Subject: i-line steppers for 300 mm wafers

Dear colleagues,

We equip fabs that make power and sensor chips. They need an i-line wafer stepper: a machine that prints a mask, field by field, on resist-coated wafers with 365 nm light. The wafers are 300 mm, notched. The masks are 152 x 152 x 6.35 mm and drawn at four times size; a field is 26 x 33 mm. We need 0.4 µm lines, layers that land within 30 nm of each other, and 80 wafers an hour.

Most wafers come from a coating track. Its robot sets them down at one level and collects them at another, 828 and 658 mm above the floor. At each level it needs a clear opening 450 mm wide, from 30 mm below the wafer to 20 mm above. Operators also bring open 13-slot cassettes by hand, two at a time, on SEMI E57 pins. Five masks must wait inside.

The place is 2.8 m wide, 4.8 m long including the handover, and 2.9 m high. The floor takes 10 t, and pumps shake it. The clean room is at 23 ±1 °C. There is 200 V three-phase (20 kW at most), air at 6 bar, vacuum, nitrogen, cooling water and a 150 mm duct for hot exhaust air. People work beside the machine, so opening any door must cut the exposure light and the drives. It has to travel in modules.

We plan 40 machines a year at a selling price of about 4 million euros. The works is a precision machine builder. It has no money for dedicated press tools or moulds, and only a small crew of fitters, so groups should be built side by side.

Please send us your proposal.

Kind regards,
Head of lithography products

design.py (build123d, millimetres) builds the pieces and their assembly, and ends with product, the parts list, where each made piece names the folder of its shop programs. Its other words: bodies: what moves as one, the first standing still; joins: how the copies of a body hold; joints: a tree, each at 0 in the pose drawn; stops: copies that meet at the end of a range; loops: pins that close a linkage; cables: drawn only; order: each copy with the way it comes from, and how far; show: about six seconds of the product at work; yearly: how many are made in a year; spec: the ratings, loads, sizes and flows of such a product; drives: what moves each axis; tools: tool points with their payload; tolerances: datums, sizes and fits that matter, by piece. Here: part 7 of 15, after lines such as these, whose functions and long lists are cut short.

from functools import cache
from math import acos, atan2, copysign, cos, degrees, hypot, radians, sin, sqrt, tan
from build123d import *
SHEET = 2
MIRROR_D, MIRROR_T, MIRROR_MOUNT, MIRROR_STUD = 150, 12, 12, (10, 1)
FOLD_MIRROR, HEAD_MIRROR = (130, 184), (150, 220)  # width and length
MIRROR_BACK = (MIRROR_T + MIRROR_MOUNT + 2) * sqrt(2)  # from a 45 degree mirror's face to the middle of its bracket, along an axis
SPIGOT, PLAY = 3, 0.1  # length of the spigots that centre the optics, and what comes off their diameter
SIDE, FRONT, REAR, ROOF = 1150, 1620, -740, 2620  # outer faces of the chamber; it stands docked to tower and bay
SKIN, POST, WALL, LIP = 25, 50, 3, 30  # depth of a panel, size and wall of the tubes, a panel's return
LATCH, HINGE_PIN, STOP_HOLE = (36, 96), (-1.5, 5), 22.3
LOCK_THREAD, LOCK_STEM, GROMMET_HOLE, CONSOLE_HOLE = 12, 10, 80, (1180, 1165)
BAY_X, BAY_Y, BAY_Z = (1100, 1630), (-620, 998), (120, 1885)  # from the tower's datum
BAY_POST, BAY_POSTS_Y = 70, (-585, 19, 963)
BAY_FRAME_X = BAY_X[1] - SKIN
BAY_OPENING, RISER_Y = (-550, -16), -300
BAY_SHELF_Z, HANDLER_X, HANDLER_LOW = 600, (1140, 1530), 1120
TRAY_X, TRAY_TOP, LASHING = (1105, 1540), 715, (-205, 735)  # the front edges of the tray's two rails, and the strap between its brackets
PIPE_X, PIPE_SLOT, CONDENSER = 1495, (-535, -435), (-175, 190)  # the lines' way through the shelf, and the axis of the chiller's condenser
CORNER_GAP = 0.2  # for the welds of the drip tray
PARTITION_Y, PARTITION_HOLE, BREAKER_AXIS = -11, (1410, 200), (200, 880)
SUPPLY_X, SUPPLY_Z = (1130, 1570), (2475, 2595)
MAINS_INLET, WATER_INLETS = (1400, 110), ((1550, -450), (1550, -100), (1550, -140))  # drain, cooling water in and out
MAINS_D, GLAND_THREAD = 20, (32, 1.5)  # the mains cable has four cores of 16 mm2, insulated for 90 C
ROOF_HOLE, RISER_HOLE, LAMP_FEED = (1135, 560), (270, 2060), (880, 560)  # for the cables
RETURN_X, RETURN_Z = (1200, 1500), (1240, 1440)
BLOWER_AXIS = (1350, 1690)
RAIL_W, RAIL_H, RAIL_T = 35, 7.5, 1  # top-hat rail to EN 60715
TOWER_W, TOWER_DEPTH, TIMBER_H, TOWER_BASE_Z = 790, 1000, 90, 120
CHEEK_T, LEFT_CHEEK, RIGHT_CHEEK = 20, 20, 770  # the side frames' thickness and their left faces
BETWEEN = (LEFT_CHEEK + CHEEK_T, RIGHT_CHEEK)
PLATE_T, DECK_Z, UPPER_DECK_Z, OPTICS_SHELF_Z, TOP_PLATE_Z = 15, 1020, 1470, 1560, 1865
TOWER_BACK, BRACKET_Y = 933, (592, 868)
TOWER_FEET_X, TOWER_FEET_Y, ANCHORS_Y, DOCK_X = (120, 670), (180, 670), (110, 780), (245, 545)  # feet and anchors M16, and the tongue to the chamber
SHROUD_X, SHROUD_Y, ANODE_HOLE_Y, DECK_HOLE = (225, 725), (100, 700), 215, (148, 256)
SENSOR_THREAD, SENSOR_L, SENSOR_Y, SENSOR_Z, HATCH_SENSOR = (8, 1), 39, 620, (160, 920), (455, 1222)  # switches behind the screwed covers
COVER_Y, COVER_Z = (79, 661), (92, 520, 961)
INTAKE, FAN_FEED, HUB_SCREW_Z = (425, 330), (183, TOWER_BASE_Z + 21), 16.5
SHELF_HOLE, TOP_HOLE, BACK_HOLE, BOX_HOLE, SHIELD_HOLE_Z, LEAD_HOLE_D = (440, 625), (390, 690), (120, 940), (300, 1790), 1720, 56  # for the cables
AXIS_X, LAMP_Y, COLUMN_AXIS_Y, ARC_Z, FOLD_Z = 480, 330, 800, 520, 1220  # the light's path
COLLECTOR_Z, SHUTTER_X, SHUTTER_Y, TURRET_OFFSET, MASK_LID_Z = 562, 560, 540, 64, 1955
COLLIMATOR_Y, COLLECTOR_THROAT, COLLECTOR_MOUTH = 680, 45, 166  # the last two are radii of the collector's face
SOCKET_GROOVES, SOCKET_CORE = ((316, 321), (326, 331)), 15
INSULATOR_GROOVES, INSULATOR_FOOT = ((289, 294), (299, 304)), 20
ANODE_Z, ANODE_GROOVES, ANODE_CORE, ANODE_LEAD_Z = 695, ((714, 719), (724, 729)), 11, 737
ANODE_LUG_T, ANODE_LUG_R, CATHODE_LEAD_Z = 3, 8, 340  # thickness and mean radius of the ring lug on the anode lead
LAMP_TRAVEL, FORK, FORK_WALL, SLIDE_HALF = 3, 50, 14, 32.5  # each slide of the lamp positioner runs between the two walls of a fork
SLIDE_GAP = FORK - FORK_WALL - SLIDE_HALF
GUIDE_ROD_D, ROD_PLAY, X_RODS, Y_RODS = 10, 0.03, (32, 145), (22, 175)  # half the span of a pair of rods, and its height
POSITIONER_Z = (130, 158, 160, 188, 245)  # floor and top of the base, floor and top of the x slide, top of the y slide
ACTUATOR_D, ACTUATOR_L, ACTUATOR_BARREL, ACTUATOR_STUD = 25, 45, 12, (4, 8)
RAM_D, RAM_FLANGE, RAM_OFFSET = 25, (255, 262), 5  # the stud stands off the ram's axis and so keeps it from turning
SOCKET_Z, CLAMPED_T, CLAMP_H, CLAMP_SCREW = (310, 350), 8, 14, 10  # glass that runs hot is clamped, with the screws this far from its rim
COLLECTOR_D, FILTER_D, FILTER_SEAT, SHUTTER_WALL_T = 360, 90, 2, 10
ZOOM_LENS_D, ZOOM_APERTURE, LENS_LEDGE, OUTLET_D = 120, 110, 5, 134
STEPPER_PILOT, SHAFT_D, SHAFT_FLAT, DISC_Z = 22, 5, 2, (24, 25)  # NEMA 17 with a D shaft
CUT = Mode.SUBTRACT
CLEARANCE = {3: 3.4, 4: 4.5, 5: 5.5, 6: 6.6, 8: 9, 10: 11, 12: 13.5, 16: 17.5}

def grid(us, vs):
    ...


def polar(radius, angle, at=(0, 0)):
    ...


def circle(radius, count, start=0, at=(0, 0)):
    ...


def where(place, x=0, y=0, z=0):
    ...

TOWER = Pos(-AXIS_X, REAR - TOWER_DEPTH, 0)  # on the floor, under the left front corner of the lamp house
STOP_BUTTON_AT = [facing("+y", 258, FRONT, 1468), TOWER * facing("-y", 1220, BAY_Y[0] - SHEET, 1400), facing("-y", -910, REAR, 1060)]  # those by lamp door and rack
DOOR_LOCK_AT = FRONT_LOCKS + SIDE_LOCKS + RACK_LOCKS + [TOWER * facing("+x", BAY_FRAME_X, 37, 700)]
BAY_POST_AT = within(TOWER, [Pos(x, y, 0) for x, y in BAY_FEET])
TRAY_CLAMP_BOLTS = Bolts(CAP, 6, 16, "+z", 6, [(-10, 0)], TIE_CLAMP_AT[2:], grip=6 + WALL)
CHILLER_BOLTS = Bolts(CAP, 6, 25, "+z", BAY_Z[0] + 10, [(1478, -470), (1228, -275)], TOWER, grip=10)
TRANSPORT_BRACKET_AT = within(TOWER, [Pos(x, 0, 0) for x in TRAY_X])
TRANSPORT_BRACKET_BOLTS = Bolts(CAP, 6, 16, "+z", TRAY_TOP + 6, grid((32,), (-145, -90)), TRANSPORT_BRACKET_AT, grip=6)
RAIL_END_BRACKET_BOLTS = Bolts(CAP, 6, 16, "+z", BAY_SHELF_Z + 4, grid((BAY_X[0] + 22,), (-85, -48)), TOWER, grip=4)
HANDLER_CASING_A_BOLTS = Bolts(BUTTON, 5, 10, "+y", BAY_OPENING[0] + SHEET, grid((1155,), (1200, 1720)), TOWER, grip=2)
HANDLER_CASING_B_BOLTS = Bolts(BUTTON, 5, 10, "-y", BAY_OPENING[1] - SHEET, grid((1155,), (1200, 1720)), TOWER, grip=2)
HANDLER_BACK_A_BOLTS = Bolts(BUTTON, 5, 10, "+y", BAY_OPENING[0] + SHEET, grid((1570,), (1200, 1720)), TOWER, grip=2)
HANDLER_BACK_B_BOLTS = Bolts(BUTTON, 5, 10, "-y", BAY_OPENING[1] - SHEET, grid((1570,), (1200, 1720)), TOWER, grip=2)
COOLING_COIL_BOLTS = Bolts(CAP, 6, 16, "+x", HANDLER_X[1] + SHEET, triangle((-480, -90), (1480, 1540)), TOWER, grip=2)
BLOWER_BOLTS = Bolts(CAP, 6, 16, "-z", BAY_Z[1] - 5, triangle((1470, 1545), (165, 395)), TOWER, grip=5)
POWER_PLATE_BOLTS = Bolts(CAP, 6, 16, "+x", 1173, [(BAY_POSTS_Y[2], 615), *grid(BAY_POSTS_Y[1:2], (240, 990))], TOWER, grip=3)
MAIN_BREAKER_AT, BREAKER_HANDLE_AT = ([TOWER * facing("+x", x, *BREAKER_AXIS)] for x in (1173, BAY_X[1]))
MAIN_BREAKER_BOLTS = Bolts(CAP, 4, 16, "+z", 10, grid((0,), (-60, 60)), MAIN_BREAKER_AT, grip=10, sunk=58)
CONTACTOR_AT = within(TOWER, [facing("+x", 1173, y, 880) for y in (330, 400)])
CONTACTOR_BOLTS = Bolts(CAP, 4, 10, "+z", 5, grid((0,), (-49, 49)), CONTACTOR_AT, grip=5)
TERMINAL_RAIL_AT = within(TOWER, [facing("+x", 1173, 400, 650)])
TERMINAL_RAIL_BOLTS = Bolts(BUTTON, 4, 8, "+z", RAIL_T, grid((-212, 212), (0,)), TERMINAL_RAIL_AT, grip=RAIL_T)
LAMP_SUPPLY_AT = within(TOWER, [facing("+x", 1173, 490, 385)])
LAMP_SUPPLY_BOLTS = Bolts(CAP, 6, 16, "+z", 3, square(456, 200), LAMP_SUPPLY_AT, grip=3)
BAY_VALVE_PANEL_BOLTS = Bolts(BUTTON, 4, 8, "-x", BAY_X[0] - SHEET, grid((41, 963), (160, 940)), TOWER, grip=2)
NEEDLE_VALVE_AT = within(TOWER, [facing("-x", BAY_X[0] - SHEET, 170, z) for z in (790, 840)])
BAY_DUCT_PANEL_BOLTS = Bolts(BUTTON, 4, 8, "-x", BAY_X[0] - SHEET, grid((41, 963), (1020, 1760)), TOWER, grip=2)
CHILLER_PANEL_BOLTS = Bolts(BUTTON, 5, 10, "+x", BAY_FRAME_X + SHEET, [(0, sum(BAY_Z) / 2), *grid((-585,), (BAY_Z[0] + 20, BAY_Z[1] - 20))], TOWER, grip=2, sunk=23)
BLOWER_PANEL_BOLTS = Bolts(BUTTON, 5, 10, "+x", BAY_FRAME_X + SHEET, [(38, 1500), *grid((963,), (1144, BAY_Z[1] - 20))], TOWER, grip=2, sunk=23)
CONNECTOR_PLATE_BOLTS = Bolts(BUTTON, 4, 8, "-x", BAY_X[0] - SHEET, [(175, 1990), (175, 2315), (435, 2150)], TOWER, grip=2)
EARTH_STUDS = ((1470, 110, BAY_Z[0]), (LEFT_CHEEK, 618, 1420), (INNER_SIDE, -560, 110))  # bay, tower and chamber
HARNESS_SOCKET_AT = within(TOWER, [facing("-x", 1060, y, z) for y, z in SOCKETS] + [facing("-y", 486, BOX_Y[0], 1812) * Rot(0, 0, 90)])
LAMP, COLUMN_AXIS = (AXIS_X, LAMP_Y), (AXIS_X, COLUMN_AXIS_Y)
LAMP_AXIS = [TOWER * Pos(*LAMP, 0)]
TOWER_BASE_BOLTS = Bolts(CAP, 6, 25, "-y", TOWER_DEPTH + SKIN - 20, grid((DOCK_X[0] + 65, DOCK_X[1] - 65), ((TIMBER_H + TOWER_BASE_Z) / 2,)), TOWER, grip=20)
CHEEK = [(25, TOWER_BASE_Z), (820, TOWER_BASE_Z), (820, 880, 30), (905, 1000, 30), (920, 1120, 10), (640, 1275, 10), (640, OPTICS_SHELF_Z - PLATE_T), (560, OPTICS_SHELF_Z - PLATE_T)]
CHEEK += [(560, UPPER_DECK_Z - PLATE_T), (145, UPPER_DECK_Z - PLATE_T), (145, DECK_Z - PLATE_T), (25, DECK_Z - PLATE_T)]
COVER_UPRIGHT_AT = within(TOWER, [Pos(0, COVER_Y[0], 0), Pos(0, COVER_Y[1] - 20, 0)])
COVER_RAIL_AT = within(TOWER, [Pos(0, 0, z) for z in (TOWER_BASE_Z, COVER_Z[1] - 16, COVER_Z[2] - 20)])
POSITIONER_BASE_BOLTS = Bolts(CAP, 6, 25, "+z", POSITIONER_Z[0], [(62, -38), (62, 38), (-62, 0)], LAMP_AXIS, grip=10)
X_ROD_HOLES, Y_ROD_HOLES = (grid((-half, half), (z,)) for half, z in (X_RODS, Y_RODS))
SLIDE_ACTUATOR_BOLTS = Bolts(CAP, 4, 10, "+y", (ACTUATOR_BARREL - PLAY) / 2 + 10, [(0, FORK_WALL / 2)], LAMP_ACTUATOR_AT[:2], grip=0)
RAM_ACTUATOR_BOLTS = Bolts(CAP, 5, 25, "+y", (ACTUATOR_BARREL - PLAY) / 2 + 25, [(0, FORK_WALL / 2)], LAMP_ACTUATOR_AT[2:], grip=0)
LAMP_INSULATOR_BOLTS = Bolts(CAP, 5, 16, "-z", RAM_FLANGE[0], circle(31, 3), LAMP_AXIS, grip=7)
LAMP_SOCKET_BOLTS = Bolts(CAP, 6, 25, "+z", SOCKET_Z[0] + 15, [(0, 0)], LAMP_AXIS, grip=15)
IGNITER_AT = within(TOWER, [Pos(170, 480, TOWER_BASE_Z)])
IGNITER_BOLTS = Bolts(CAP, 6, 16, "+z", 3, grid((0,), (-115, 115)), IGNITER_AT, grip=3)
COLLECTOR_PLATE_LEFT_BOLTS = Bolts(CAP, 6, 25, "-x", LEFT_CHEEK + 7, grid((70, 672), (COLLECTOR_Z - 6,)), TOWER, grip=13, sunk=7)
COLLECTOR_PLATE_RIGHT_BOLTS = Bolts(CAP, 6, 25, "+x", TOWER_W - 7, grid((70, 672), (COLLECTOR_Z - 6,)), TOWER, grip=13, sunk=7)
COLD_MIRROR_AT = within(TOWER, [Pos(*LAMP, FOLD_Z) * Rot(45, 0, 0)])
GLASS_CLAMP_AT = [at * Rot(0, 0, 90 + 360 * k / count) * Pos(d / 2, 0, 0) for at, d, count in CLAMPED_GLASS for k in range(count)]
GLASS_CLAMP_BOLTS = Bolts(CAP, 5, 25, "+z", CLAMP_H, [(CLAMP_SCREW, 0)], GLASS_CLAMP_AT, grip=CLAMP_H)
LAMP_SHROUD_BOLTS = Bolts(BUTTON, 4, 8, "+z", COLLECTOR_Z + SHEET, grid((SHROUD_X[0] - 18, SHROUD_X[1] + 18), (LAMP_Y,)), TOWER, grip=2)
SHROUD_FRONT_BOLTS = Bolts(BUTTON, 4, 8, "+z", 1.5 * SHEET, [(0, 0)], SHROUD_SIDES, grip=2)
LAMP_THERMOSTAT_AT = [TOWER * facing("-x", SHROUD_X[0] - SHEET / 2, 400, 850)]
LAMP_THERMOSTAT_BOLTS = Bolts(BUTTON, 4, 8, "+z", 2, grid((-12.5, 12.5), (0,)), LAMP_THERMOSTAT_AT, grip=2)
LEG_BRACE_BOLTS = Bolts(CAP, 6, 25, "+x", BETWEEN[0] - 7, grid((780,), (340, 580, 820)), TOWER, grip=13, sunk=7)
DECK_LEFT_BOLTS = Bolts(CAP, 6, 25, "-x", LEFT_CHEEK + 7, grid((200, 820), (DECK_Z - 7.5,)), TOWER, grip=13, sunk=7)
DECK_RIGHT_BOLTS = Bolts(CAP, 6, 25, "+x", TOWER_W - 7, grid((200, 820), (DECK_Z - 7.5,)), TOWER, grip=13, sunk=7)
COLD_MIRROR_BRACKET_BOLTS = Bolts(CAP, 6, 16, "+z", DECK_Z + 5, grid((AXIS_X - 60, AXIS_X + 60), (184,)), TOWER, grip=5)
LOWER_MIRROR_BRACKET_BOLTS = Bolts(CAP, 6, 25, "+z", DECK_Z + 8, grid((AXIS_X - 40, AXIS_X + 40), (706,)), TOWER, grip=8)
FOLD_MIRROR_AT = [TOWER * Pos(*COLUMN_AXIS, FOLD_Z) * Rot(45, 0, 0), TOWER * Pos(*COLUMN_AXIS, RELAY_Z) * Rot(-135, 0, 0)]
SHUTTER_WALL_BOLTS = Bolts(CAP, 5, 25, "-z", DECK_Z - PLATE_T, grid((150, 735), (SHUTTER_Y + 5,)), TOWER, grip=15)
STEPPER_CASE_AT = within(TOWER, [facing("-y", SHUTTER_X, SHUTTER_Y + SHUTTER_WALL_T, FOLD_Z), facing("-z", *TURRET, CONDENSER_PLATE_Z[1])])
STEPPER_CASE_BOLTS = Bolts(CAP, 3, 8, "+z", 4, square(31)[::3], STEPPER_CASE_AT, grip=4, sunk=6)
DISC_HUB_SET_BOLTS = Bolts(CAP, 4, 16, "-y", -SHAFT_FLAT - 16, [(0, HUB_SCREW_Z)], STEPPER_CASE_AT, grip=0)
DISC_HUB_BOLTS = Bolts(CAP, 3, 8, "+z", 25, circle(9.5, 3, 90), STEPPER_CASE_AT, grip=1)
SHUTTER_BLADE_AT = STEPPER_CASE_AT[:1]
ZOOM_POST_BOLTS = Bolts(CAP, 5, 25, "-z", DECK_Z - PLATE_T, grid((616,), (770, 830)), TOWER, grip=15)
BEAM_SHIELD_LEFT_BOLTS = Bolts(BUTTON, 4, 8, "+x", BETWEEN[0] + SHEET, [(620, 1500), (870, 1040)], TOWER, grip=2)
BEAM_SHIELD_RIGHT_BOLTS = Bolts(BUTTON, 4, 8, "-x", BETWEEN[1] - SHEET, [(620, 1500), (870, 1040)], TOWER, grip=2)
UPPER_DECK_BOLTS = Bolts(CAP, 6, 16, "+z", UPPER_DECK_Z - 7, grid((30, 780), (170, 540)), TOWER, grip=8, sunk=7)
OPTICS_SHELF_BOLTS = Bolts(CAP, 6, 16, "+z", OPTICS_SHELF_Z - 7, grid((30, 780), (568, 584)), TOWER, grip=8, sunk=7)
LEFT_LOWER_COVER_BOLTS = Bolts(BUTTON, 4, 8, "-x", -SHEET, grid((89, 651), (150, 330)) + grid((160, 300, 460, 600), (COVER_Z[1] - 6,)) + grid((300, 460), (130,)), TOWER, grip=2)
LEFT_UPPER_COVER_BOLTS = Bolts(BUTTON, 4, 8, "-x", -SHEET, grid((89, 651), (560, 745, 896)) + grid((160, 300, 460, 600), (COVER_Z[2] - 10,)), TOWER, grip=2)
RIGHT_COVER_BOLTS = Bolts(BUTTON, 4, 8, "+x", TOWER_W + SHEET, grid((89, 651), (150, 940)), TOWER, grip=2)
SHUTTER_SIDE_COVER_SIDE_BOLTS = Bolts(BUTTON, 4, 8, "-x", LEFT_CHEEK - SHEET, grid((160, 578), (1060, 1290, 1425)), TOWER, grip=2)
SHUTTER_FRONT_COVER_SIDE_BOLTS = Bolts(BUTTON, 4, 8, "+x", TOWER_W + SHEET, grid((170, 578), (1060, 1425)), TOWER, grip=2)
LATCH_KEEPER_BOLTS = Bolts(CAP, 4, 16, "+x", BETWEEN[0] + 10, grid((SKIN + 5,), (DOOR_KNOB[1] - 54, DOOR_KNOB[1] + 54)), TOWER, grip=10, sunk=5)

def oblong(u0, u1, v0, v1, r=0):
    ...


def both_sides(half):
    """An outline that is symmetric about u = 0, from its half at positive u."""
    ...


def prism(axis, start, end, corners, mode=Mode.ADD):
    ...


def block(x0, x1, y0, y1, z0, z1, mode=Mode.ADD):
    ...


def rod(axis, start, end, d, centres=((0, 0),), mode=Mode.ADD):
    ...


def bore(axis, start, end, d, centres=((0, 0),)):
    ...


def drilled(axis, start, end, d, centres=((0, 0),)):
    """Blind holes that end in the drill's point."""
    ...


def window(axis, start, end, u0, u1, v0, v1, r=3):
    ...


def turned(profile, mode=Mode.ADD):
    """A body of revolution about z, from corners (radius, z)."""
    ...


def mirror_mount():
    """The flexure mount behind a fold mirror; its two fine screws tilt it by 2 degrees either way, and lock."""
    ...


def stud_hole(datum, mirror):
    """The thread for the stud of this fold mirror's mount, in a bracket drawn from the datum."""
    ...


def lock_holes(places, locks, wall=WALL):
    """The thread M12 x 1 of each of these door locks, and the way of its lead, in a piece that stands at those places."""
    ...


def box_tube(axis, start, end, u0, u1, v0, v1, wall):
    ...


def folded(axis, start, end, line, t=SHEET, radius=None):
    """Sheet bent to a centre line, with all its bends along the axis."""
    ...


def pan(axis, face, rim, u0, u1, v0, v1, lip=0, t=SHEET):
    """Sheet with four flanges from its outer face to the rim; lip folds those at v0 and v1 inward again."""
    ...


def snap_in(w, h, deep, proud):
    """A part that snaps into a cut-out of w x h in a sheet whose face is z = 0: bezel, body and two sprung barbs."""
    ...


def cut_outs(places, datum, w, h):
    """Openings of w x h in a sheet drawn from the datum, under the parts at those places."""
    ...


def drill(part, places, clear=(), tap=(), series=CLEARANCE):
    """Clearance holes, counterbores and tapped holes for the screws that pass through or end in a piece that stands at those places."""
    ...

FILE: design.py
@cache
def make_bay_post():
    with BuildPart() as part:
        box_tube("z", *BAY_Z, -BAY_POST / 2, BAY_POST / 2, -BAY_POST / 2, BAY_POST / 2, WALL)
        drill(part, BAY_POST_AT, tap=[HANDLER_CASING_A_BOLTS, HANDLER_CASING_B_BOLTS, HANDLER_BACK_A_BOLTS, HANDLER_BACK_B_BOLTS, POWER_PLATE_BOLTS, BAY_VALVE_PANEL_BOLTS, BAY_DUCT_PANEL_BOLTS, CHILLER_PANEL_BOLTS, BLOWER_PANEL_BOLTS])
        lock_holes(BAY_POST_AT[4:], DOOR_LOCK_AT[-1:])
    return part.part


@cache
def make_bay_sill():
    # Shelf of the open room; the chiller stands beneath it, behind the slots
    with BuildPart() as part:
        folded("y", *BAY_OPENING, [(BAY_X[0] + 1.5, BAY_Z[0]), (BAY_X[0] + 1.5, BAY_SHELF_Z - 1.5), (BAY_FRAME_X - 11.5, BAY_SHELF_Z - 1.5), (BAY_FRAME_X - 11.5, BAY_SHELF_Z - 100)], 3)
        for z in (443, 453, 463):
            window("x", BAY_X[0], BAY_X[0] + 3, -535, -300, z - 3, z + 3, 2)
        bore("x", BAY_X[0], BAY_X[0] + 3, 8, [(-225, 520), (-245, 385), (-215, 400)])
        drill(part, TOWER, tap=[TRAY_CLAMP_BOLTS, RAIL_END_BRACKET_BOLTS])
        window("z", BAY_SHELF_Z - 3, BAY_SHELF_Z, PIPE_X - 20, PIPE_X + 20, *PIPE_SLOT, 10)
    return part.part


@cache
def make_bay_partition():
    # Shuts the mains compartment off from the open chiller bay and its water
    with BuildPart() as part:
        prism("y", PARTITION_Y - SHEET, PARTITION_Y, oblong(BAY_X[0] + BAY_POST, BAY_FRAME_X - BAY_POST, BAY_Z[0], HANDLER_LOW))
        bore("y", PARTITION_Y - SHEET, PARTITION_Y, GROMMET_HOLE, [PARTITION_HOLE])
    return part.part


@cache
def make_bay_header():
    with BuildPart() as part:
        box_tube("y", *BAY_OPENING, BAY_X[0], BAY_X[0] + 40, BAY_Z[1] - 100, BAY_Z[1], WALL)
    return part.part


@cache
def make_bay_roof():
    with BuildPart() as part:
        prism("z", BAY_Z[1], BAY_Z[1] + 10, [(BAY_X[0], BAY_Y[0], 3), (BAY_FRAME_X, BAY_Y[0], 3), (BAY_FRAME_X, BAY_Y[1], 3), (BAY_X[0], BAY_Y[1], 3), (BAY_X[0], 640, 5), (990, 640, 5), (990, 60, 5), (BAY_X[0], 60, 5)])
        window("z", BAY_Z[1], BAY_Z[1] + 10, 1360, 1520, 190, 370, 10)
        drill(part, TOWER, tap=[BLOWER_BOLTS])
        bore("z", BAY_Z[1], BAY_Z[1] + 10, 32, [ROOF_HOLE])
    return part.part


@cache
def make_bay_belt():
    with BuildPart() as part:
        pan("x", BAY_X[0] - 22, BAY_X[0], BAY_Y[0], 600, 1425, 1636)
    return part.part


@cache
def make_bay_cornice():
    with BuildPart() as part:
        box_tube("y", BAY_Y[0], 28, BAY_X[0] - 40, BAY_X[0], 1853, 1943, WALL)
    return part.part


@cache
def make_bay_tray():
    # Its edges are the two rails on which the machine's loose gear is lashed for transport
    with BuildPart() as part:
        (front, rear), top, floor = TRAY_X, TRAY_TOP - WALL / 2, BAY_SHELF_Z + WALL / 2
        folded("y", -540, -60, [(front, top), (front + 50, top), (front + 50, floor), (rear + WALL / 2, floor), (rear + WALL / 2, top), (rear + 52, top)], WALL)
        window("z", BAY_SHELF_Z, BAY_SHELF_Z + WALL, PIPE_X - 22, PIPE_X + 22, -560, PIPE_SLOT[1] + 2, 10)
        drill(part, TOWER, clear=[TRAY_CLAMP_BOLTS], tap=[TRANSPORT_BRACKET_BOLTS])
    return part.part


@cache
def make_chiller():
    with BuildPart() as part:
        deck = BAY_Z[0] + 10
        block(1110, 1500, -490, -260, BAY_Z[0], deck)
        block(1200, 1445, -490, -100, BAY_Z[0], deck)
        rod("z", deck, 425, 180, [(1350, -390)])
        rod("x", 1215, 1445, 130, [CONDENSER])
        rod("z", 250, 385, 80, [(1400, CONDENSER[0])])
        drill(part, TOWER, clear=[CHILLER_BOLTS])
    return part.part


@cache
def make_transport_bracket():
    # Red stop at the end of each rail
    with BuildPart() as part:
        neck, toe = TRAY_TOP + 20, BAY_SHELF_Z + 12
        prism("x", -6, 0, [(-75, neck), (-85, neck + 15), (-85, 875, 5), (-116, 880, 5), (-250, 768, 5), (-250, toe, 3), (-168, toe, 3), (-168, neck, 3)])
        folded("y", -160, -75, [(-3, neck), (-3, TRAY_TOP + 3), (45, TRAY_TOP + 3)], 6)
        bore("x", -6, 0, 10, [LASHING, (-225, toe + 25)])
        drill(part, TRANSPORT_BRACKET_AT, clear=[TRANSPORT_BRACKET_BOLTS])
    return part.part


@cache
def make_rail_end_bracket():
    with BuildPart() as part:
        level = BAY_SHELF_Z + 2
        folded("x", 1040, BAY_X[0] + 45, [(-100, level), (-22, level), (-22, level + 65)], 4)
        folded("y", -100, -36, [(1045, level), (967, level), (967, level + 26)], 4)
        bore("z", level - 2, level + 2, 14, grid((1005, 1060), (-68,)))
        drill(part, TOWER, clear=[RAIL_END_BRACKET_BOLTS])
    return part.part


@cache
def make_handler_casing():
    with BuildPart() as part:
        left, right = HANDLER_X[0] + 1, HANDLER_X[1]
        folded("z", HANDLER_LOW, BAY_Z[1], [(right, BAY_OPENING[0] + 1), (left, BAY_OPENING[0] + 1), (left, BAY_OPENING[1] - 1), (right, BAY_OPENING[1] - 1)])
        window("y", -20, -10, RETURN_X[0] + 3, RETURN_X[1] - 3, RETURN_Z[0] + 3, RETURN_Z[1] - 3)
        bore("y", -20, -10, 190, [BLOWER_AXIS])
        drill(part, TOWER, clear=[HANDLER_CASING_A_BOLTS, HANDLER_CASING_B_BOLTS])
    return part.part


@cache
def make_drip_tray():
    with BuildPart() as part:
        pan("z", HANDLER_LOW - 55, HANDLER_LOW, *HANDLER_X, *BAY_OPENING)
        (left, right), (front, back), end = HANDLER_X, BAY_OPENING, SHEET + CORNER_GAP
        walls = (HANDLER_LOW - 55 + 3 * SHEET, HANDLER_LOW)  # they run on to the corners, which are welded watertight
        for x, y in ((left, front), (right - SHEET, back - SHEET)):
            block(x, x + SHEET, front + end, back - end, *walls)
            block(left + end, right - end, y, y + SHEET, *walls)
        bore("z", HANDLER_LOW - 55, HANDLER_LOW - 50, 12, [(PIPE_X, WATER_INLETS[0][1])])
    return part.part


@cache
def make_handler_back():
    with BuildPart() as part:
        folded("z", HANDLER_LOW, BAY_Z[1], [(1590, BAY_OPENING[0] + 1), (HANDLER_X[1] + 1, BAY_OPENING[0] + 1), (HANDLER_X[1] + 1, BAY_OPENING[1] - 1), (1590, BAY_OPENING[1] - 1)])
        window("x", HANDLER_X[1], HANDLER_X[1] + SHEET, -235, -135, 1495, 1525, 10)  # refrigerant and heater lead
        drill(part, TOWER, clear=[HANDLER_BACK_A_BOLTS, HANDLER_BACK_B_BOLTS, COOLING_COIL_BOLTS])
    return part.part


@cache
def make_cooling_coil():
    with BuildPart() as part:
        block(1170, HANDLER_X[1], -540, -26, 1460, 1560)
        with Locations(*[(1340, -500 + 31 * k, 1560) for k in range(15)]):
            Box(300, 20, 30, mode=CUT)
        drill(part, TOWER, tap=[COOLING_COIL_BOLTS])
    return part.part


@cache
def make_return_duct():
    with BuildPart() as part:
        box_tube("y", BAY_OPENING[1], BAY_Y[1], *RETURN_X, *RETURN_Z, WALL)
    return part.part


@cache
def make_blower():
    with BuildPart() as part:
        rod("y", 180, 380, 350, [BLOWER_AXIS])
        block(1350, 1530, 180, 380, 1690, BAY_Z[1])
        block(1320, 1560, 150, 410, BAY_Z[1] - 5, BAY_Z[1])
        block(1360, 1520, 190, 370, 1800, BAY_Z[1], CUT)
        rod("y", BAY_OPENING[1], 180, 200, [BLOWER_AXIS])
        bore("y", BAY_OPENING[1], 300, 190, [BLOWER_AXIS])
        rod("y", 380, 640, 155, [BLOWER_AXIS])
        with Locations(*[Pos(BLOWER_AXIS[0], 510, BLOWER_AXIS[1]) * Rot(0, 20 * k, 0) for k in range(9)]):
            Box(180, 220, 4)
        block(BLOWER_AXIS[0] - 45, BLOWER_AXIS[0] + 45, 540, 640, 1560, 1630)  # terminal box
        drill(part, TOWER, clear=[BLOWER_BOLTS])
    return part.part


@cache
def make_power_plate():
    with BuildPart() as part:
        prism("x", 1170, 1173, oblong(0, 985, 200, 1030, 3))
        drill(part, TOWER, clear=[POWER_PLATE_BOLTS], tap=[MAIN_BREAKER_BOLTS, CONTACTOR_BOLTS, TERMINAL_RAIL_BOLTS, LAMP_SUPPLY_BOLTS])
    return part.part


@cache
def make_mains_gland():
    with BuildPart() as part:
        inside, stem = MAINS_D / 2, GLAND_THREAD[0] / 2
        turned([(inside, -15), (stem, -15), (stem, 0), (17.5, 0), (17.5, 32, 4), (inside, 32)])
        for low in (0, 14):
            prism("z", low, low + 7, circle(36 / sqrt(3), 6))
        bore("z", 0, 32, MAINS_D)
    return part.part


@cache
def make_water_coupling():
    with BuildPart() as part:
        turned([(0, -30), (8, -30), (8, -16), (10, -16), (10, 0), (11, 0), (11, 30, 2), (0, 30)])
        prism("z", 0, 8, circle(15.6, 6))
        bore("z", -30, 30, 10)
    return part.part


@cache
def make_earth_stud():
    with BuildPart() as part:
        turned([(0, -9), (3, -9), (3, 0), (7, 0), (7, 1.5), (3, 1.5), (3, 20), (0, 20)])
        for low in (1.5, 9):
            prism("z", low, low + 5, circle(5.75, 6))
    return part.part


@cache
def make_main_breaker():
    # Its rotary drive's square shaft reaches the handle in the power door
    with BuildPart() as part:
        door = (BREAKER_HANDLE_AT[0].position - MAIN_BREAKER_AT[0].position).length
        block(-45, 45, -78, 78, 0, 68)
        block(-35, 35, -40, 40, 68, 100)
        block(-5, 5, -5, 5, 100, door - 8)
        drill(part, MAIN_BREAKER_AT, clear=[MAIN_BREAKER_BOLTS])
    return part.part


@cache
def make_contactor():
    with BuildPart() as part:
        block(-27, 27, -55, 55, 0, 5)
        block(-27, 27, -42, 42, 5, 95)
        drill(part, CONTACTOR_AT, clear=[CONTACTOR_BOLTS])
    return part.part


@cache
def make_terminal_rail():
    with BuildPart() as part:
        brim = RAIL_H - RAIL_T
        prism("x", -222, 222, both_sides([(13.5, 0), (13.5, brim), (RAIL_W / 2, brim), (RAIL_W / 2, RAIL_H), (13.5 - RAIL_T, RAIL_H), (13.5 - RAIL_T, RAIL_T)]))
        drill(part, TERMINAL_RAIL_AT, clear=[TERMINAL_RAIL_BOLTS])
    return part.part


def rail_clips(start, end):
    """Two sprung catches that reach under the brims of a top-hat rail."""
    edge, under = RAIL_W / 2, RAIL_H - RAIL_T - 0.05
    for s in (-1, 1):
        block(start, end, s * (edge - 1), s * (edge + 2.2), RAIL_H, 25, CUT)
        prism("x", start, end, [(s * (edge + y), z) for y, z in ((0.1, 25), (0.1, under), (-0.7, under), (-0.7, under - 2), (0.4, 1), (1.1, 1), (1.1, 25))])


@cache
def make_breaker_row():
    with BuildPart() as part:
        block(-195, 4.5, -30, 30, RAIL_H, 45)
        for x in range(-195, 0, 25):
            prism("x", x, x + 24.5, both_sides([(42, RAIL_H), (42, 52), (22, 52), (22, 70)]))
            block(x + 7, x + 17.5, 0, 8, 70, 80)
            bore("z", 46, 52, 6, grid((x + 6, x + 18), (-32, 32)))
        rail_clips(-195, 4.5)
    return part.part


@cache
def make_safety_relay():
    with BuildPart() as part:
        prism("x", 7, 52, both_sides([(48, RAIL_H), (48, 90), (36, 90), (36, 103), (25, 103), (25, 115)]))
        bore("z", 85, 90, 4, grid(range(12, 52, 7), (-42, 42)))
        rail_clips(7, 52)
    return part.part


@cache
def make_terminal_strip():
    with BuildPart() as part:
        block(56, 198, -24, 24, RAIL_H, 40)
        with Locations((127, 0, RAIL_H + 20)), GridLocations(6, 0, 24, 1):
            Box(5.6, 56, 40)
        bore("z", 42, RAIL_H + 40, 4, grid(range(58, 200, 6), (-12, 12)))
        rail_clips(55.2, 198.8)
    return part.part


@cache
def make_lamp_supply():
    with BuildPart() as part:
        block(-240, 240, -130, 130, 0, 3)
        block(-215, 215, -130, 130, 3, 300)
        drill(part, LAMP_SUPPLY_AT, clear=[LAMP_SUPPLY_BOLTS])
    return part.part


@cache
def make_bay_valve_panel():
    with BuildPart() as part:
        prism("x", BAY_X[0] - SHEET, BAY_X[0], oblong(30, BAY_Y[1] - 5, BAY_Z[0], 980, 2))
        cut_outs(NEEDLE_VALVE_AT, TOWER, 16, 16)
        drill(part, TOWER, clear=[BAY_VALVE_PANEL_BOLTS])
        bore("x", BAY_X[0] - SHEET, BAY_X[0], GROMMET_HOLE, [LAMP_FEED])
    return part.part


@cache
def make_needle_valve():
    with BuildPart() as part:
        snap_in(16, 16, 30, 2)
        turned([(0, 2), (6, 2), (6, 14), (13, 14), (13, 30, 3), (0, 30)])
    return part.part


@cache
def make_bay_duct_panel():
    with BuildPart() as part:
        prism("x", BAY_X[0] - SHEET, BAY_X[0], [(30, 982), (BAY_Y[1] - 5, 982), (BAY_Y[1] - 5, BAY_Z[1] - 1), (30, BAY_Z[1] - 1), (30, 1638), (602, 1638), (602, 1423), (30, 1423)])
        drill(part, TOWER, clear=[BAY_DUCT_PANEL_BOLTS])
    return part.part


@cache
def make_bay_end_panel():
    with BuildPart() as part:
        prism("y", BAY_Y[0] - SHEET, BAY_Y[0], oblong(BAY_X[0], BAY_X[1], BAY_Z[0] - 12, BAY_Z[1] + 10, 3))
        bore("y", BAY_Y[0] - SHEET, BAY_Y[0], STOP_HOLE, [where(TOWER.inverse() * STOP_BUTTON_AT[1])[::2]])
    return part.part


@cache
def make_chiller_panel():
    with BuildPart() as part:
        pan("x", BAY_X[1], BAY_FRAME_X, BAY_Y[0] + 1, 17, BAY_Z[0], BAY_Z[1], LIP)
        drill(part, TOWER, clear=[CHILLER_PANEL_BOLTS])
    return part.part


@cache
def make_blower_panel():
    with BuildPart() as part:
        pan("x", BAY_X[1], BAY_FRAME_X, 21, BAY_Y[1], 1124, BAY_Z[1], LIP)
        drill(part, TOWER, clear=[BLOWER_PANEL_BOLTS])
    return part.part


@cache
def make_power_door():
    with BuildPart() as part:
        pan("x", BAY_X[1], BAY_FRAME_X, 21, 944, BAY_Z[0], 1120)
        cut_outs(BREAKER_HANDLE_AT, TOWER, 60, 60)
    return part.part

@cache
def make_breaker_handle():
    # Takes padlocks when off, and lets go of the shaft, and so of the door, only then
    with BuildPart() as part:
        snap_in(60, 60, 20, 6)
        rod("z", 6, 12, 50)
        prism("z", 12, 28, oblong(-8, 8, -32, 32, 6))
        bore("x", -8, 8, 7, [(-22, 20)])
        bore("z", -20, -5, 18)
    return part.part


@cache
def make_supply_riser():
    # Leads the blower's air into the chamber's plenum
    with BuildPart() as part:
        folded("y", RISER_Y, BAY_Y[1] - 4, [(BAY_X[0] + 1, BAY_Z[1] + 10), (BAY_X[0] + 1, ROOF - 1), (BAY_FRAME_X, ROOF - 1)])
        bore("x", BAY_X[0], BAY_X[0] + SHEET, 32, [RISER_HOLE])
        drill(part, TOWER, tap=[CONNECTOR_PLATE_BOLTS])
    return part.part


@cache
def make_riser_back():
    with BuildPart() as part:
        left, top = BAY_X[0] + SHEET, ROOF - SHEET
        folded("z", BAY_Z[1] + 10, top, [(left, BAY_Y[1] - 5), (BAY_FRAME_X - 1, BAY_Y[1] - 5), (BAY_FRAME_X - 1, RISER_Y + 1), (left, RISER_Y + 1)])
        prism("y", RISER_Y, BAY_Y[1], [(left, top), (left + SHEET, top), (left, top - SHEET)], CUT)
        window("y", BAY_Y[1] - 6, BAY_Y[1] - 4, *SUPPLY_X, *SUPPLY_Z)
    return part.part


@cache
def make_connector_plate():
    with BuildPart() as part:
        folded("z", 1960, 2345, [(BAY_X[0] - 1, 165), (BAY_X[0] - 1, 190), (1061, 190), (1061, 420), (BAY_X[0] - 1, 420), (BAY_X[0] - 1, 445)])
        cut_outs(HARNESS_SOCKET_AT[:-1], TOWER, 30, 64)
        drill(part, TOWER, clear=[CONNECTOR_PLATE_BOLTS])
    return part.part


@cache
def make_harness_socket():
    with BuildPart() as part:
        snap_in(30, 64, 25, 10)
        window("z", 2, 10, -12, 12, -28, 28)
        prism("z", 2, 7, oblong(-7, 7, -23, 23, 2))  # the insert, and two posts for the plug's latches
        rod("z", 10, 16, 5, grid((0,), (-31.5, 31.5)))
    return part.part


# ---------------------------------------------------------------- Pieces: illuminator tower
@cache
def make_timber_block():
    with BuildPart() as part:
        block(0, 220, 0, 155, 0, TIMBER_H)
    return part.part


@cache
def make_tower_base():
    with BuildPart() as part:
        (left, right), sill = DOCK_X, TOWER_DEPTH + SKIN
        tongue = [(right, 822, 10), (right, sill, 3), (left, sill, 3), (left, 822, 10)]  # sets the tower to the chamber's sill, and so its outlet to the relay tube
        prism("z", TIMBER_H, TOWER_BASE_Z, [(0, -85, 3), (222, -85, 3), (222, 5, 10), (650, 5, 10), (650, -85, 3), (TOWER_W, -85, 3), (TOWER_W, 822, 3), *tongue, (0, 822, 3)])
        window("z", TIMBER_H, TOWER_BASE_Z, left + 35, right - 35, 800, sill - TOWER_BASE_BOLTS.grip, 15)
        bore("y", -85, -60, 12, grid((95, 720), (105,)))  # for the lifting frame
        bore("z", TIMBER_H, TOWER_BASE_Z, 16, grid(TOWER_FEET_X, TOWER_FEET_Y))  # the feet keep the timber's height once it is taken out
        bore("z", TIMBER_H, TOWER_BASE_Z, CLEARANCE[16], grid(TOWER_FEET_X, ANCHORS_Y))
        drill(part, TOWER, clear=[TOWER_BASE_BOLTS], tap=[POSITIONER_BASE_BOLTS, IGNITER_BOLTS])
    return part.part


@cache
def make_left_side_frame():
    with BuildPart() as part:
        prism("x", LEFT_CHEEK, LEFT_CHEEK + CHEEK_T, CHEEK)
        window("x", 0, TOWER_W, 105, 635, 180, SENSOR_Z[1] - 20, 20)
        window("x", 0, TOWER_W, 195, 555, 1060, 1405, 20)
        prism("x", LEFT_CHEEK, LEFT_CHEEK + 14, [(620, 1055, 8), (885, 1075, 8), (620, 1240, 8)], CUT)
        bore("x", 0, TOWER_W, SENSOR_THREAD[0], grid((SENSOR_Y,), SENSOR_Z))
        drill(part, TOWER, clear=[COLLECTOR_PLATE_LEFT_BOLTS, LEG_BRACE_BOLTS, DECK_LEFT_BOLTS], tap=[BEAM_SHIELD_LEFT_BOLTS, UPPER_DECK_BOLTS, OPTICS_SHELF_BOLTS, SHUTTER_SIDE_COVER_SIDE_BOLTS, LATCH_KEEPER_BOLTS])
        bore("x", LEFT_CHEEK, LEFT_CHEEK + 14, 6, [EARTH_STUDS[1][1:]])
    return part.part


@cache
def make_right_side_frame():
    with BuildPart() as part:
        prism("x", RIGHT_CHEEK, RIGHT_CHEEK + CHEEK_T, CHEEK)
        window("x", 0, TOWER_W, 105, 635, 180, 935, 20)
        window("x", 0, TOWER_W, 195, 555, 1060, 1405, 20)
        bore("x", 0, TOWER_W, SENSOR_THREAD[0], [(SENSOR_Y, SENSOR_Z[0])])
        drill(part, TOWER, clear=[COLLECTOR_PLATE_RIGHT_BOLTS, DECK_RIGHT_BOLTS], tap=[BEAM_SHIELD_RIGHT_BOLTS, UPPER_DECK_BOLTS, OPTICS_SHELF_BOLTS, RIGHT_COVER_BOLTS, SHUTTER_FRONT_COVER_SIDE_BOLTS])
    return part.part


@cache
def make_cover_upright():
    with BuildPart() as part:
        block(0, 20, 0, 20, TOWER_BASE_Z, COVER_Z[2])
        drill(part, COVER_UPRIGHT_AT, tap=[LEFT_LOWER_COVER_BOLTS, LEFT_UPPER_COVER_BOLTS])
    return part.part


@cache
def make_cover_rail():
    with BuildPart() as part:
        box_tube("y", COVER_Y[0] + 20, COVER_Y[1] - 20, 0, 20, 0, 20, 2)
        drill(part, COVER_RAIL_AT, tap=[LEFT_LOWER_COVER_BOLTS, LEFT_UPPER_COVER_BOLTS])
    return part.part


@cache
def make_positioner_base():
    # Fork that holds the rods and the actuator of the x slide; its walls are the end stops
    with BuildPart() as part:
        floor, top = POSITIONER_Z[:2]
        prism("z", TOWER_BASE_Z, floor, oblong(-FORK - 22, FORK + 22, -FORK, FORK, 3))
        for s in (-1, 1):
            block(s * (FORK - FORK_WALL), s * FORK, -FORK, FORK, floor, top)
        block(-9, 9, -FORK, FORK, floor - 5, floor, CUT)  # for the lead of the ram's actuator
        bore("x", -FORK, FORK, GUIDE_ROD_D, X_ROD_HOLES)
        bore("x", 0, FORK, ACTUATOR_BARREL, [(0, X_RODS[1])])
        bore("z", X_RODS[1], top, SLIDE_ACTUATOR_BOLTS.d, [(FORK - FORK_WALL / 2, 0)])
        drill(part, LAMP_AXIS, clear=[POSITIONER_BASE_BOLTS])
    return part.part


@cache
def make_positioner_x_slide():
    # Runs on the rods of the base, and is itself the fork of the y slide
    with BuildPart() as part:
        low, (floor, top) = POSITIONER_Z[0] + 1, POSITIONER_Z[2:4]
        block(-SLIDE_HALF, SLIDE_HALF, -FORK, FORK, low, top)
        block(-SLIDE_HALF, SLIDE_HALF, FORK_WALL - FORK, FORK - FORK_WALL, floor, top, CUT)
        bore("z", low, floor, ACTUATOR_D + 2 * SLIDE_GAP + 2, [(0, RAM_OFFSET)])
        bore("x", -SLIDE_HALF, SLIDE_HALF, GUIDE_ROD_D, X_ROD_HOLES)
        bore("x", SLIDE_HALF - ACTUATOR_STUD[1] - 2, SLIDE_HALF, ACTUATOR_STUD[0], [(0, X_RODS[1])])
        bore("y", -FORK, FORK, GUIDE_ROD_D, Y_ROD_HOLES)
        bore("y", -FORK, 0, ACTUATOR_BARREL, [(0, Y_RODS[1])])
        bore("z", Y_RODS[1], top, SLIDE_ACTUATOR_BOLTS.d, [(0, FORK_WALL / 2 - FORK)])
    return part.part


@cache
def make_positioner_y_slide():
    # Guides the ram, whose actuator hangs in it from below
    with BuildPart() as part:
        low, (shoulder, top) = POSITIONER_Z[2] + 1, POSITIONER_Z[3:]
        block(-SLIDE_HALF, SLIDE_HALF, -SLIDE_HALF, SLIDE_HALF, low, top)
        bore("z", shoulder + FORK_WALL, top, RAM_D)
        bore("z", low, shoulder, ACTUATOR_D + 1, [(0, RAM_OFFSET)])
        bore("z", shoulder, shoulder + FORK_WALL, ACTUATOR_BARREL, [(0, RAM_OFFSET)])
        bore("y", -SLIDE_HALF, SLIDE_HALF, GUIDE_ROD_D, Y_ROD_HOLES)
        bore("y", -SLIDE_HALF, ACTUATOR_STUD[1] + 2 - SLIDE_HALF, ACTUATOR_STUD[0], [(0, Y_RODS[1])])
        bore("y", RAM_OFFSET, SLIDE_HALF, RAM_ACTUATOR_BOLTS.d, [(0, shoulder + FORK_WALL / 2)])
        bore("y", SLIDE_HALF - 10, SLIDE_HALF, CLEARANCE[RAM_ACTUATOR_BOLTS.d], [(0, shoulder + FORK_WALL / 2)])
    return part.part


@cache
def make_positioner_ram():
    with BuildPart() as part:
        low, r, (under, top) = POSITIONER_Z[3] + FORK_WALL + SLIDE_GAP, (RAM_D - 2 * ROD_PLAY) / 2, RAM_FLANGE
        turned([(0, low), (r - 1, low), (r, low + 1), (r, under), (40, under), (40, top), (0, top)])
        bore("z", low, low + ACTUATOR_STUD[1] + 2, ACTUATOR_STUD[0], [(0, RAM_OFFSET)])
        drill(part, LAMP_AXIS, clear=[LAMP_INSULATOR_BOLTS])
    return part.part


@cache
def make_guide_rod():
    with BuildPart() as part:
        rod("z", -FORK, FORK, GUIDE_ROD_D - ROD_PLAY)
        chamfer(part.edges().filter_by(GeomType.CIRCLE), 0.5)
    return part.part


@cache
def make_lamp_actuator_case():
    with BuildPart() as part:
        rod("z", -ACTUATOR_L, 0, ACTUATOR_D)
        rod("z", 0, FORK_WALL, ACTUATOR_BARREL - PLAY)
        bore("z", -30, FORK_WALL, 6 + PLAY)
    return part.part


@cache
def make_lamp_actuator_rod():
    with BuildPart() as part:
        rod("z", -20, FORK - SLIDE_HALF, 6)
        rod("z", FORK - SLIDE_HALF, FORK - SLIDE_HALF + ACTUATOR_STUD[1], ACTUATOR_STUD[0])
    return part.part


@cache
def make_lamp_insulator():
    # Stands off the 30 kV ignition pulse by 53 of air, 94 along its ribs, and 34 of solid ceramic between its blind threads
    with BuildPart() as part:
        low, top = RAM_FLANGE[1], SOCKET_Z[0]
        turned([(0, low), (40, low), (40, low + INSULATOR_FOOT), (22, low + INSULATOR_FOOT), (22, top), (0, top)])
        for groove in INSULATOR_GROOVES:
            turned(oblong(SOCKET_CORE, 22, *groove), CUT)
        drill(part, LAMP_AXIS, tap=[LAMP_INSULATOR_BOLTS, LAMP_SOCKET_BOLTS])
    return part.part


@cache
def make_lamp_socket():
    # Finned holder for the lamp's base M14 x 1.5; the cathode lead's core is brazed into its side
    with BuildPart() as part:
        low, top = SOCKET_Z
        turned([(0, low), (22, low), (22, top), (7, top), (7, top - 19), (0, top - 19)])
        for groove in SOCKET_GROOVES:
            turned(oblong(SOCKET_CORE, 22, *groove), CUT)
        bore("z", low + LAMP_SOCKET_BOLTS.grip, top, 12.5)
        drilled("x", -22, -12, 6, [(0, CATHODE_LEAD_Z)])
        drill(part, LAMP_AXIS, clear=[LAMP_SOCKET_BOLTS])
    return part.part


@cache
def make_igniter():
    with BuildPart() as part:
        block(-70, 70, -125, 125, 0, 3)
        prism("z", 3, 130, oblong(-70, 70, -105, 105, 5))
        rod("z", 130, 155, 22, grid((0,), (-60, 60)))
        drill(part, IGNITER_AT, clear=[IGNITER_BOLTS])
    return part.part


@cache
def make_collector_plate():
    # Also the floor of the lamp's shroud, which the cooling air enters through the collector's throat
    with BuildPart() as part:
        prism("z", COLLECTOR_Z - 12, COLLECTOR_Z, oblong(*BETWEEN, 60, 700, 3))
        bore("z", COLLECTOR_Z - 12, COLLECTOR_Z, 346, [LAMP])
        drill(part, TOWER, tap=[COLLECTOR_PLATE_LEFT_BOLTS, COLLECTOR_PLATE_RIGHT_BOLTS, GLASS_CLAMP_BOLTS, LAMP_SHROUD_BOLTS])
    return part.part


@cache
def make_collector():
    # An ellipsoid with one focus in the arc and the other, by way of the cold mirror, at the shutter
    with BuildPart() as part:
        rim, foci = COLLECTOR_Z + CLAMPED_T, FOLD_Z - ARC_Z + SHUTTER_Y - LAMP_Y
        major = (hypot(COLLECTOR_MOUTH, rim - ARC_Z) + hypot(COLLECTOR_MOUTH, ARC_Z + foci - rim)) / 2
        with BuildSketch(Plane.XZ) as half:
            with BuildLine():
                ThreePointArc((170, COLLECTOR_Z), (116, 495), (COLLECTOR_THROAT, 450))
                Polyline((COLLECTOR_THROAT, 450), (COLLECTOR_THROAT, rim), (COLLECTOR_D / 2, rim), (COLLECTOR_D / 2, COLLECTOR_Z), (170, COLLECTOR_Z))
            make_face()
            with Locations((0, ARC_Z + foci / 2)):
                Ellipse(major, sqrt(major**2 - foci**2 / 4), rotation=90, mode=CUT)
        revolve(half.sketch, Axis.Z)
    return part.part


@cache
def make_glass_clamp():
    # Holds the collector, the cold mirror or the filter by its rim; their plates grow more than the glass as they warm
    with BuildPart() as part:
        prism("y", -12, 12, [(0, 0), (2 * CLAMP_SCREW, 0), (2 * CLAMP_SCREW, CLAMP_H), (-6, CLAMP_H), (-6, CLAMPED_T), (0, CLAMPED_T)])
        drill(part, GLASS_CLAMP_AT[0], clear=[GLASS_CLAMP_BOLTS])
    return part.part


@cache
def make_mercury_lamp():
    with BuildPart() as part:
        turned([(0, 334), (7, 334), (7, 350), (17, 350), (17, 395), (13, 395), (13, 650), (17, 650), (17, ANODE_Z), (5, ANODE_Z), (5, ANODE_Z + 17), (0, ANODE_Z + 17)])
        turned([(0, ARC_Z - 55), (13, ARC_Z - 55), (44, ARC_Z, 45), (13, ARC_Z + 55), (0, ARC_Z + 55)])
    return part.part


@cache
def make_anode_terminal():
    # Finned cap nut on the lamp's stud M10; it clamps the lead's ring lug, and comes off without turning the lead
    with BuildPart() as part:
        turned([(0, ANODE_Z + 22), (5, ANODE_Z + 22), (5, ANODE_Z + ANODE_LUG_T), (17, ANODE_Z + ANODE_LUG_T), (17, ANODE_Z + 50), (0, ANODE_Z + 50)])
        for groove in ANODE_GROOVES:
            turned(oblong(ANODE_CORE, 17, *groove), CUT)
    return part.part


@cache
def make_lamp_shroud():
    # Chimney from the collector plate to the deck: the cooling air must pass bulb and anode cap to leave, and a burst stays inside
    with BuildPart() as part:
        (left, right), foot, top = SHROUD_X, COLLECTOR_Z + 1, DECK_Z - PLATE_T - 1.5
        folded("y", *SHROUD_Y, [(left - 30, foot), (left, foot), (left, top), (right, top), (right, foot), (right + 30, foot)])
        bore("z", top - 1, top + 1, 200, [LAMP])
        bore("x", left - 1, left + 1, 18, [(ANODE_HOLE_Y, ANODE_LEAD_Z)])
        drill(part, TOWER, clear=[LAMP_SHROUD_BOLTS], tap=[LAMP_THERMOSTAT_BOLTS, SHROUD_FRONT_BOLTS])
    return part.part


@cache
def make_shroud_front():
    # Comes off for the lamp's change
    with BuildPart() as part:
        left, right, front = SHROUD_X[0] - SHEET, SHROUD_X[1] + SHEET, SHROUD_Y[0] - 3
        folded("z", COLLECTOR_Z, DECK_Z - PLATE_T - 0.5, [(left, front + 40), (left, front), (right, front), (right, front + 40)])
        for x in (left, right):
            block(x - 3, x + 3, front - 1, front + 40, COLLECTOR_Z, COLLECTOR_Z + 5, CUT)
        drill(part, TOWER, clear=[SHROUD_FRONT_BOLTS])
    return part.part


@cache
def make_lamp_thermostat():
    with BuildPart() as part:
        prism("z", 0, 2, oblong(-18, 18, -8, 8, 6))
        rod("z", 2, 14, 15)
        drill(part, LAMP_THERMOSTAT_AT, clear=[LAMP_THERMOSTAT_BOLTS])
    return part.part


@cache
def make_lamp_house_back():
    with BuildPart() as part:
        left, right, back = BETWEEN[0] + 1, BETWEEN[1] - 1, SHROUD_Y[1]
        folded("z", TOWER_BASE_Z, DECK_Z - PLATE_T, [(left, back + 40), (left, back + 1), (right, back + 1), (right, back + 40)])
        bore("y", back, back + SHEET, GROMMET_HOLE, [BACK_HOLE])
    return part.part


@cache
def make_leg_brace():
    with BuildPart() as part:
        prism("x", 8, LEFT_CHEEK, [(688, 262, 3), (812, 295, 3), (812, 885, 3), (688, 800, 3)])
        drill(part, TOWER, tap=[LEG_BRACE_BOLTS])
    return part.part


@cache
def make_deck():
    with BuildPart() as part:
        left, right = BETWEEN
        prism("z", DECK_Z - PLATE_T, DECK_Z, [(LEFT_CHEEK, 25), (TOWER_W, 25), (TOWER_W, 140), (right, 140, 4), (right, TOWER_BACK, 3), (left, TOWER_BACK, 3), (left, 140, 4), (LEFT_CHEEK, 140)])
        bore("z", DECK_Z - PLATE_T, DECK_Z, 200, [LAMP])
        bore("z", DECK_Z - PLATE_T, DECK_Z, 64, [DECK_HOLE])  # no wider than the leads need, or the air would go round the lamp
        drill(part, TOWER, clear=[SHUTTER_WALL_BOLTS, ZOOM_POST_BOLTS], tap=[DECK_LEFT_BOLTS, DECK_RIGHT_BOLTS, COLD_MIRROR_BRACKET_BOLTS, LOWER_MIRROR_BRACKET_BOLTS])
    return part.part


@cache
def make_cold_mirror_bracket():
    # The mirror's coated face lies on the rim of its opening
    with BuildPart() as part:
        rise = FOLD_Z - LAMP_Y - 2.5 * sqrt(2)
        folded("x", AXIS_X - 95, AXIS_X + 95, [(170, DECK_Z + 2.5), (215, DECK_Z + 2.5), (215, 215 + rise), (405, 405 + rise)], 5)
        with Locations(TOWER.inverse() * COLD_MIRROR_AT[0]):
            Cylinder(MIRROR_D / 2 - 7, 40, mode=CUT)
        drill(part, TOWER, clear=[COLD_MIRROR_BRACKET_BOLTS], tap=[GLASS_CLAMP_BOLTS])
    return part.part


@cache
def make_cold_mirror():
    with BuildPart() as part:
        rod("z", 0, CLAMPED_T, MIRROR_D)
    return part.part


@cache
def make_lower_mirror_bracket():
    with BuildPart() as part:
        rise = FOLD_Z - COLUMN_AXIS_Y - MIRROR_BACK
        folded("x", AXIS_X - 60, AXIS_X + 60, [(COLLIMATOR_Y, DECK_Z + 2), (735, DECK_Z + 2), (735, 735 + rise), (870, 870 + rise)], 4)
        stud_hole(TOWER, FOLD_MIRROR_AT[0])
        drill(part, TOWER, clear=[LOWER_MIRROR_BRACKET_BOLTS])
    return part.part


@cache
def make_collimator_holder():
    # Its lens narrows the cone behind the shutter to fit the zoom lens
    with BuildPart() as part:
        folded("x", AXIS_X - 70, AXIS_X + 70, [(724, DECK_Z + 6), (COLLIMATOR_Y - 2, DECK_Z + 6), (COLLIMATOR_Y - 2, FOLD_Z + 70)], 4)
        bore("y", COLLIMATOR_Y - 4, COLLIMATOR_Y, ZOOM_APERTURE, [(AXIS_X, FOLD_Z)])
        drill(part, TOWER, clear=[LOWER_MIRROR_BRACKET_BOLTS])
    return part.part


@cache
def make_fold_mirror():
    with BuildPart() as part:
        with BuildSketch():
            Ellipse(FOLD_MIRROR[1] / 2, FOLD_MIRROR[0] / 2, rotation=90)
        extrude(amount=-MIRROR_T)
        mirror_mount()
    return part.part


@cache
def make_shutter_wall():
    # Stands at the collector's second focus
    with BuildPart() as part:
        back = SHUTTER_Y + SHUTTER_WALL_T
        prism("y", SHUTTER_Y, back, oblong(BETWEEN[0] + 1, BETWEEN[1] - 1, DECK_Z, UPPER_DECK_Z - PLATE_T - 1, 2))
        bore("y", SHUTTER_Y, back, FILTER_D - 20, [(AXIS_X, FOLD_Z)])
        bore("y", back - FILTER_SEAT, back, FILTER_D, [(AXIS_X, FOLD_Z)])
        bore("y", SHUTTER_Y, back, STEPPER_PILOT + 0.5, [(SHUTTER_X, FOLD_Z)])
        drill(part, TOWER, clear=[STEPPER_CASE_BOLTS], tap=[SHUTTER_WALL_BOLTS, GLASS_CLAMP_BOLTS])
    return part.part


@cache
def make_line_filter():
    with BuildPart() as part:
        rod("z", -FILTER_SEAT, CLAMPED_T, FILTER_D - 3 * PLAY)
    return part.part


@cache
def make_stepper_case():
    with BuildPart() as part:
        prism("z", -40, 0, oblong(-21.15, 21.15, -21.15, 21.15, 4.5))
        rod("z", 0, 2, STEPPER_PILOT)
        bore("z", -30, 2, SHAFT_D + PLAY)
        drill(part, STEPPER_CASE_AT, tap=[STEPPER_CASE_BOLTS])
    return part.part


@cache
def make_stepper_shaft():
    with BuildPart() as part:
        rod("z", -30, DISC_Z[0], SHAFT_D)
        block(-SHAFT_D, SHAFT_D, -SHAFT_D, -SHAFT_FLAT, 9, DISC_Z[0], CUT)
    return part.part


@cache
def make_disc_hub():
    with BuildPart() as part:
        turned(oblong(SHAFT_D / 2, 14, 12, DISC_Z[0]))
        bore("y", -14, 0, DISC_HUB_SET_BOLTS.d, [(0, HUB_SCREW_Z)])
        drill(part, STEPPER_CASE_AT, tap=[DISC_HUB_BOLTS])
    return part.part


@cache
def make_shutter_blade():
    # Three vanes: a sixth of a turn opens or shuts the beam. Left bright, they throw its light back and spread its heat
    with BuildPart() as part:
        rod("z", *DISC_Z, 240)
        for a in (0, 120, 240):
            prism("z", *DISC_Z, [(*polar(22, a), 6), polar(160, a - 30), polar(160, a + 30)], CUT)
        drill(part, SHUTTER_BLADE_AT, clear=[DISC_HUB_BOLTS])
    return part.part
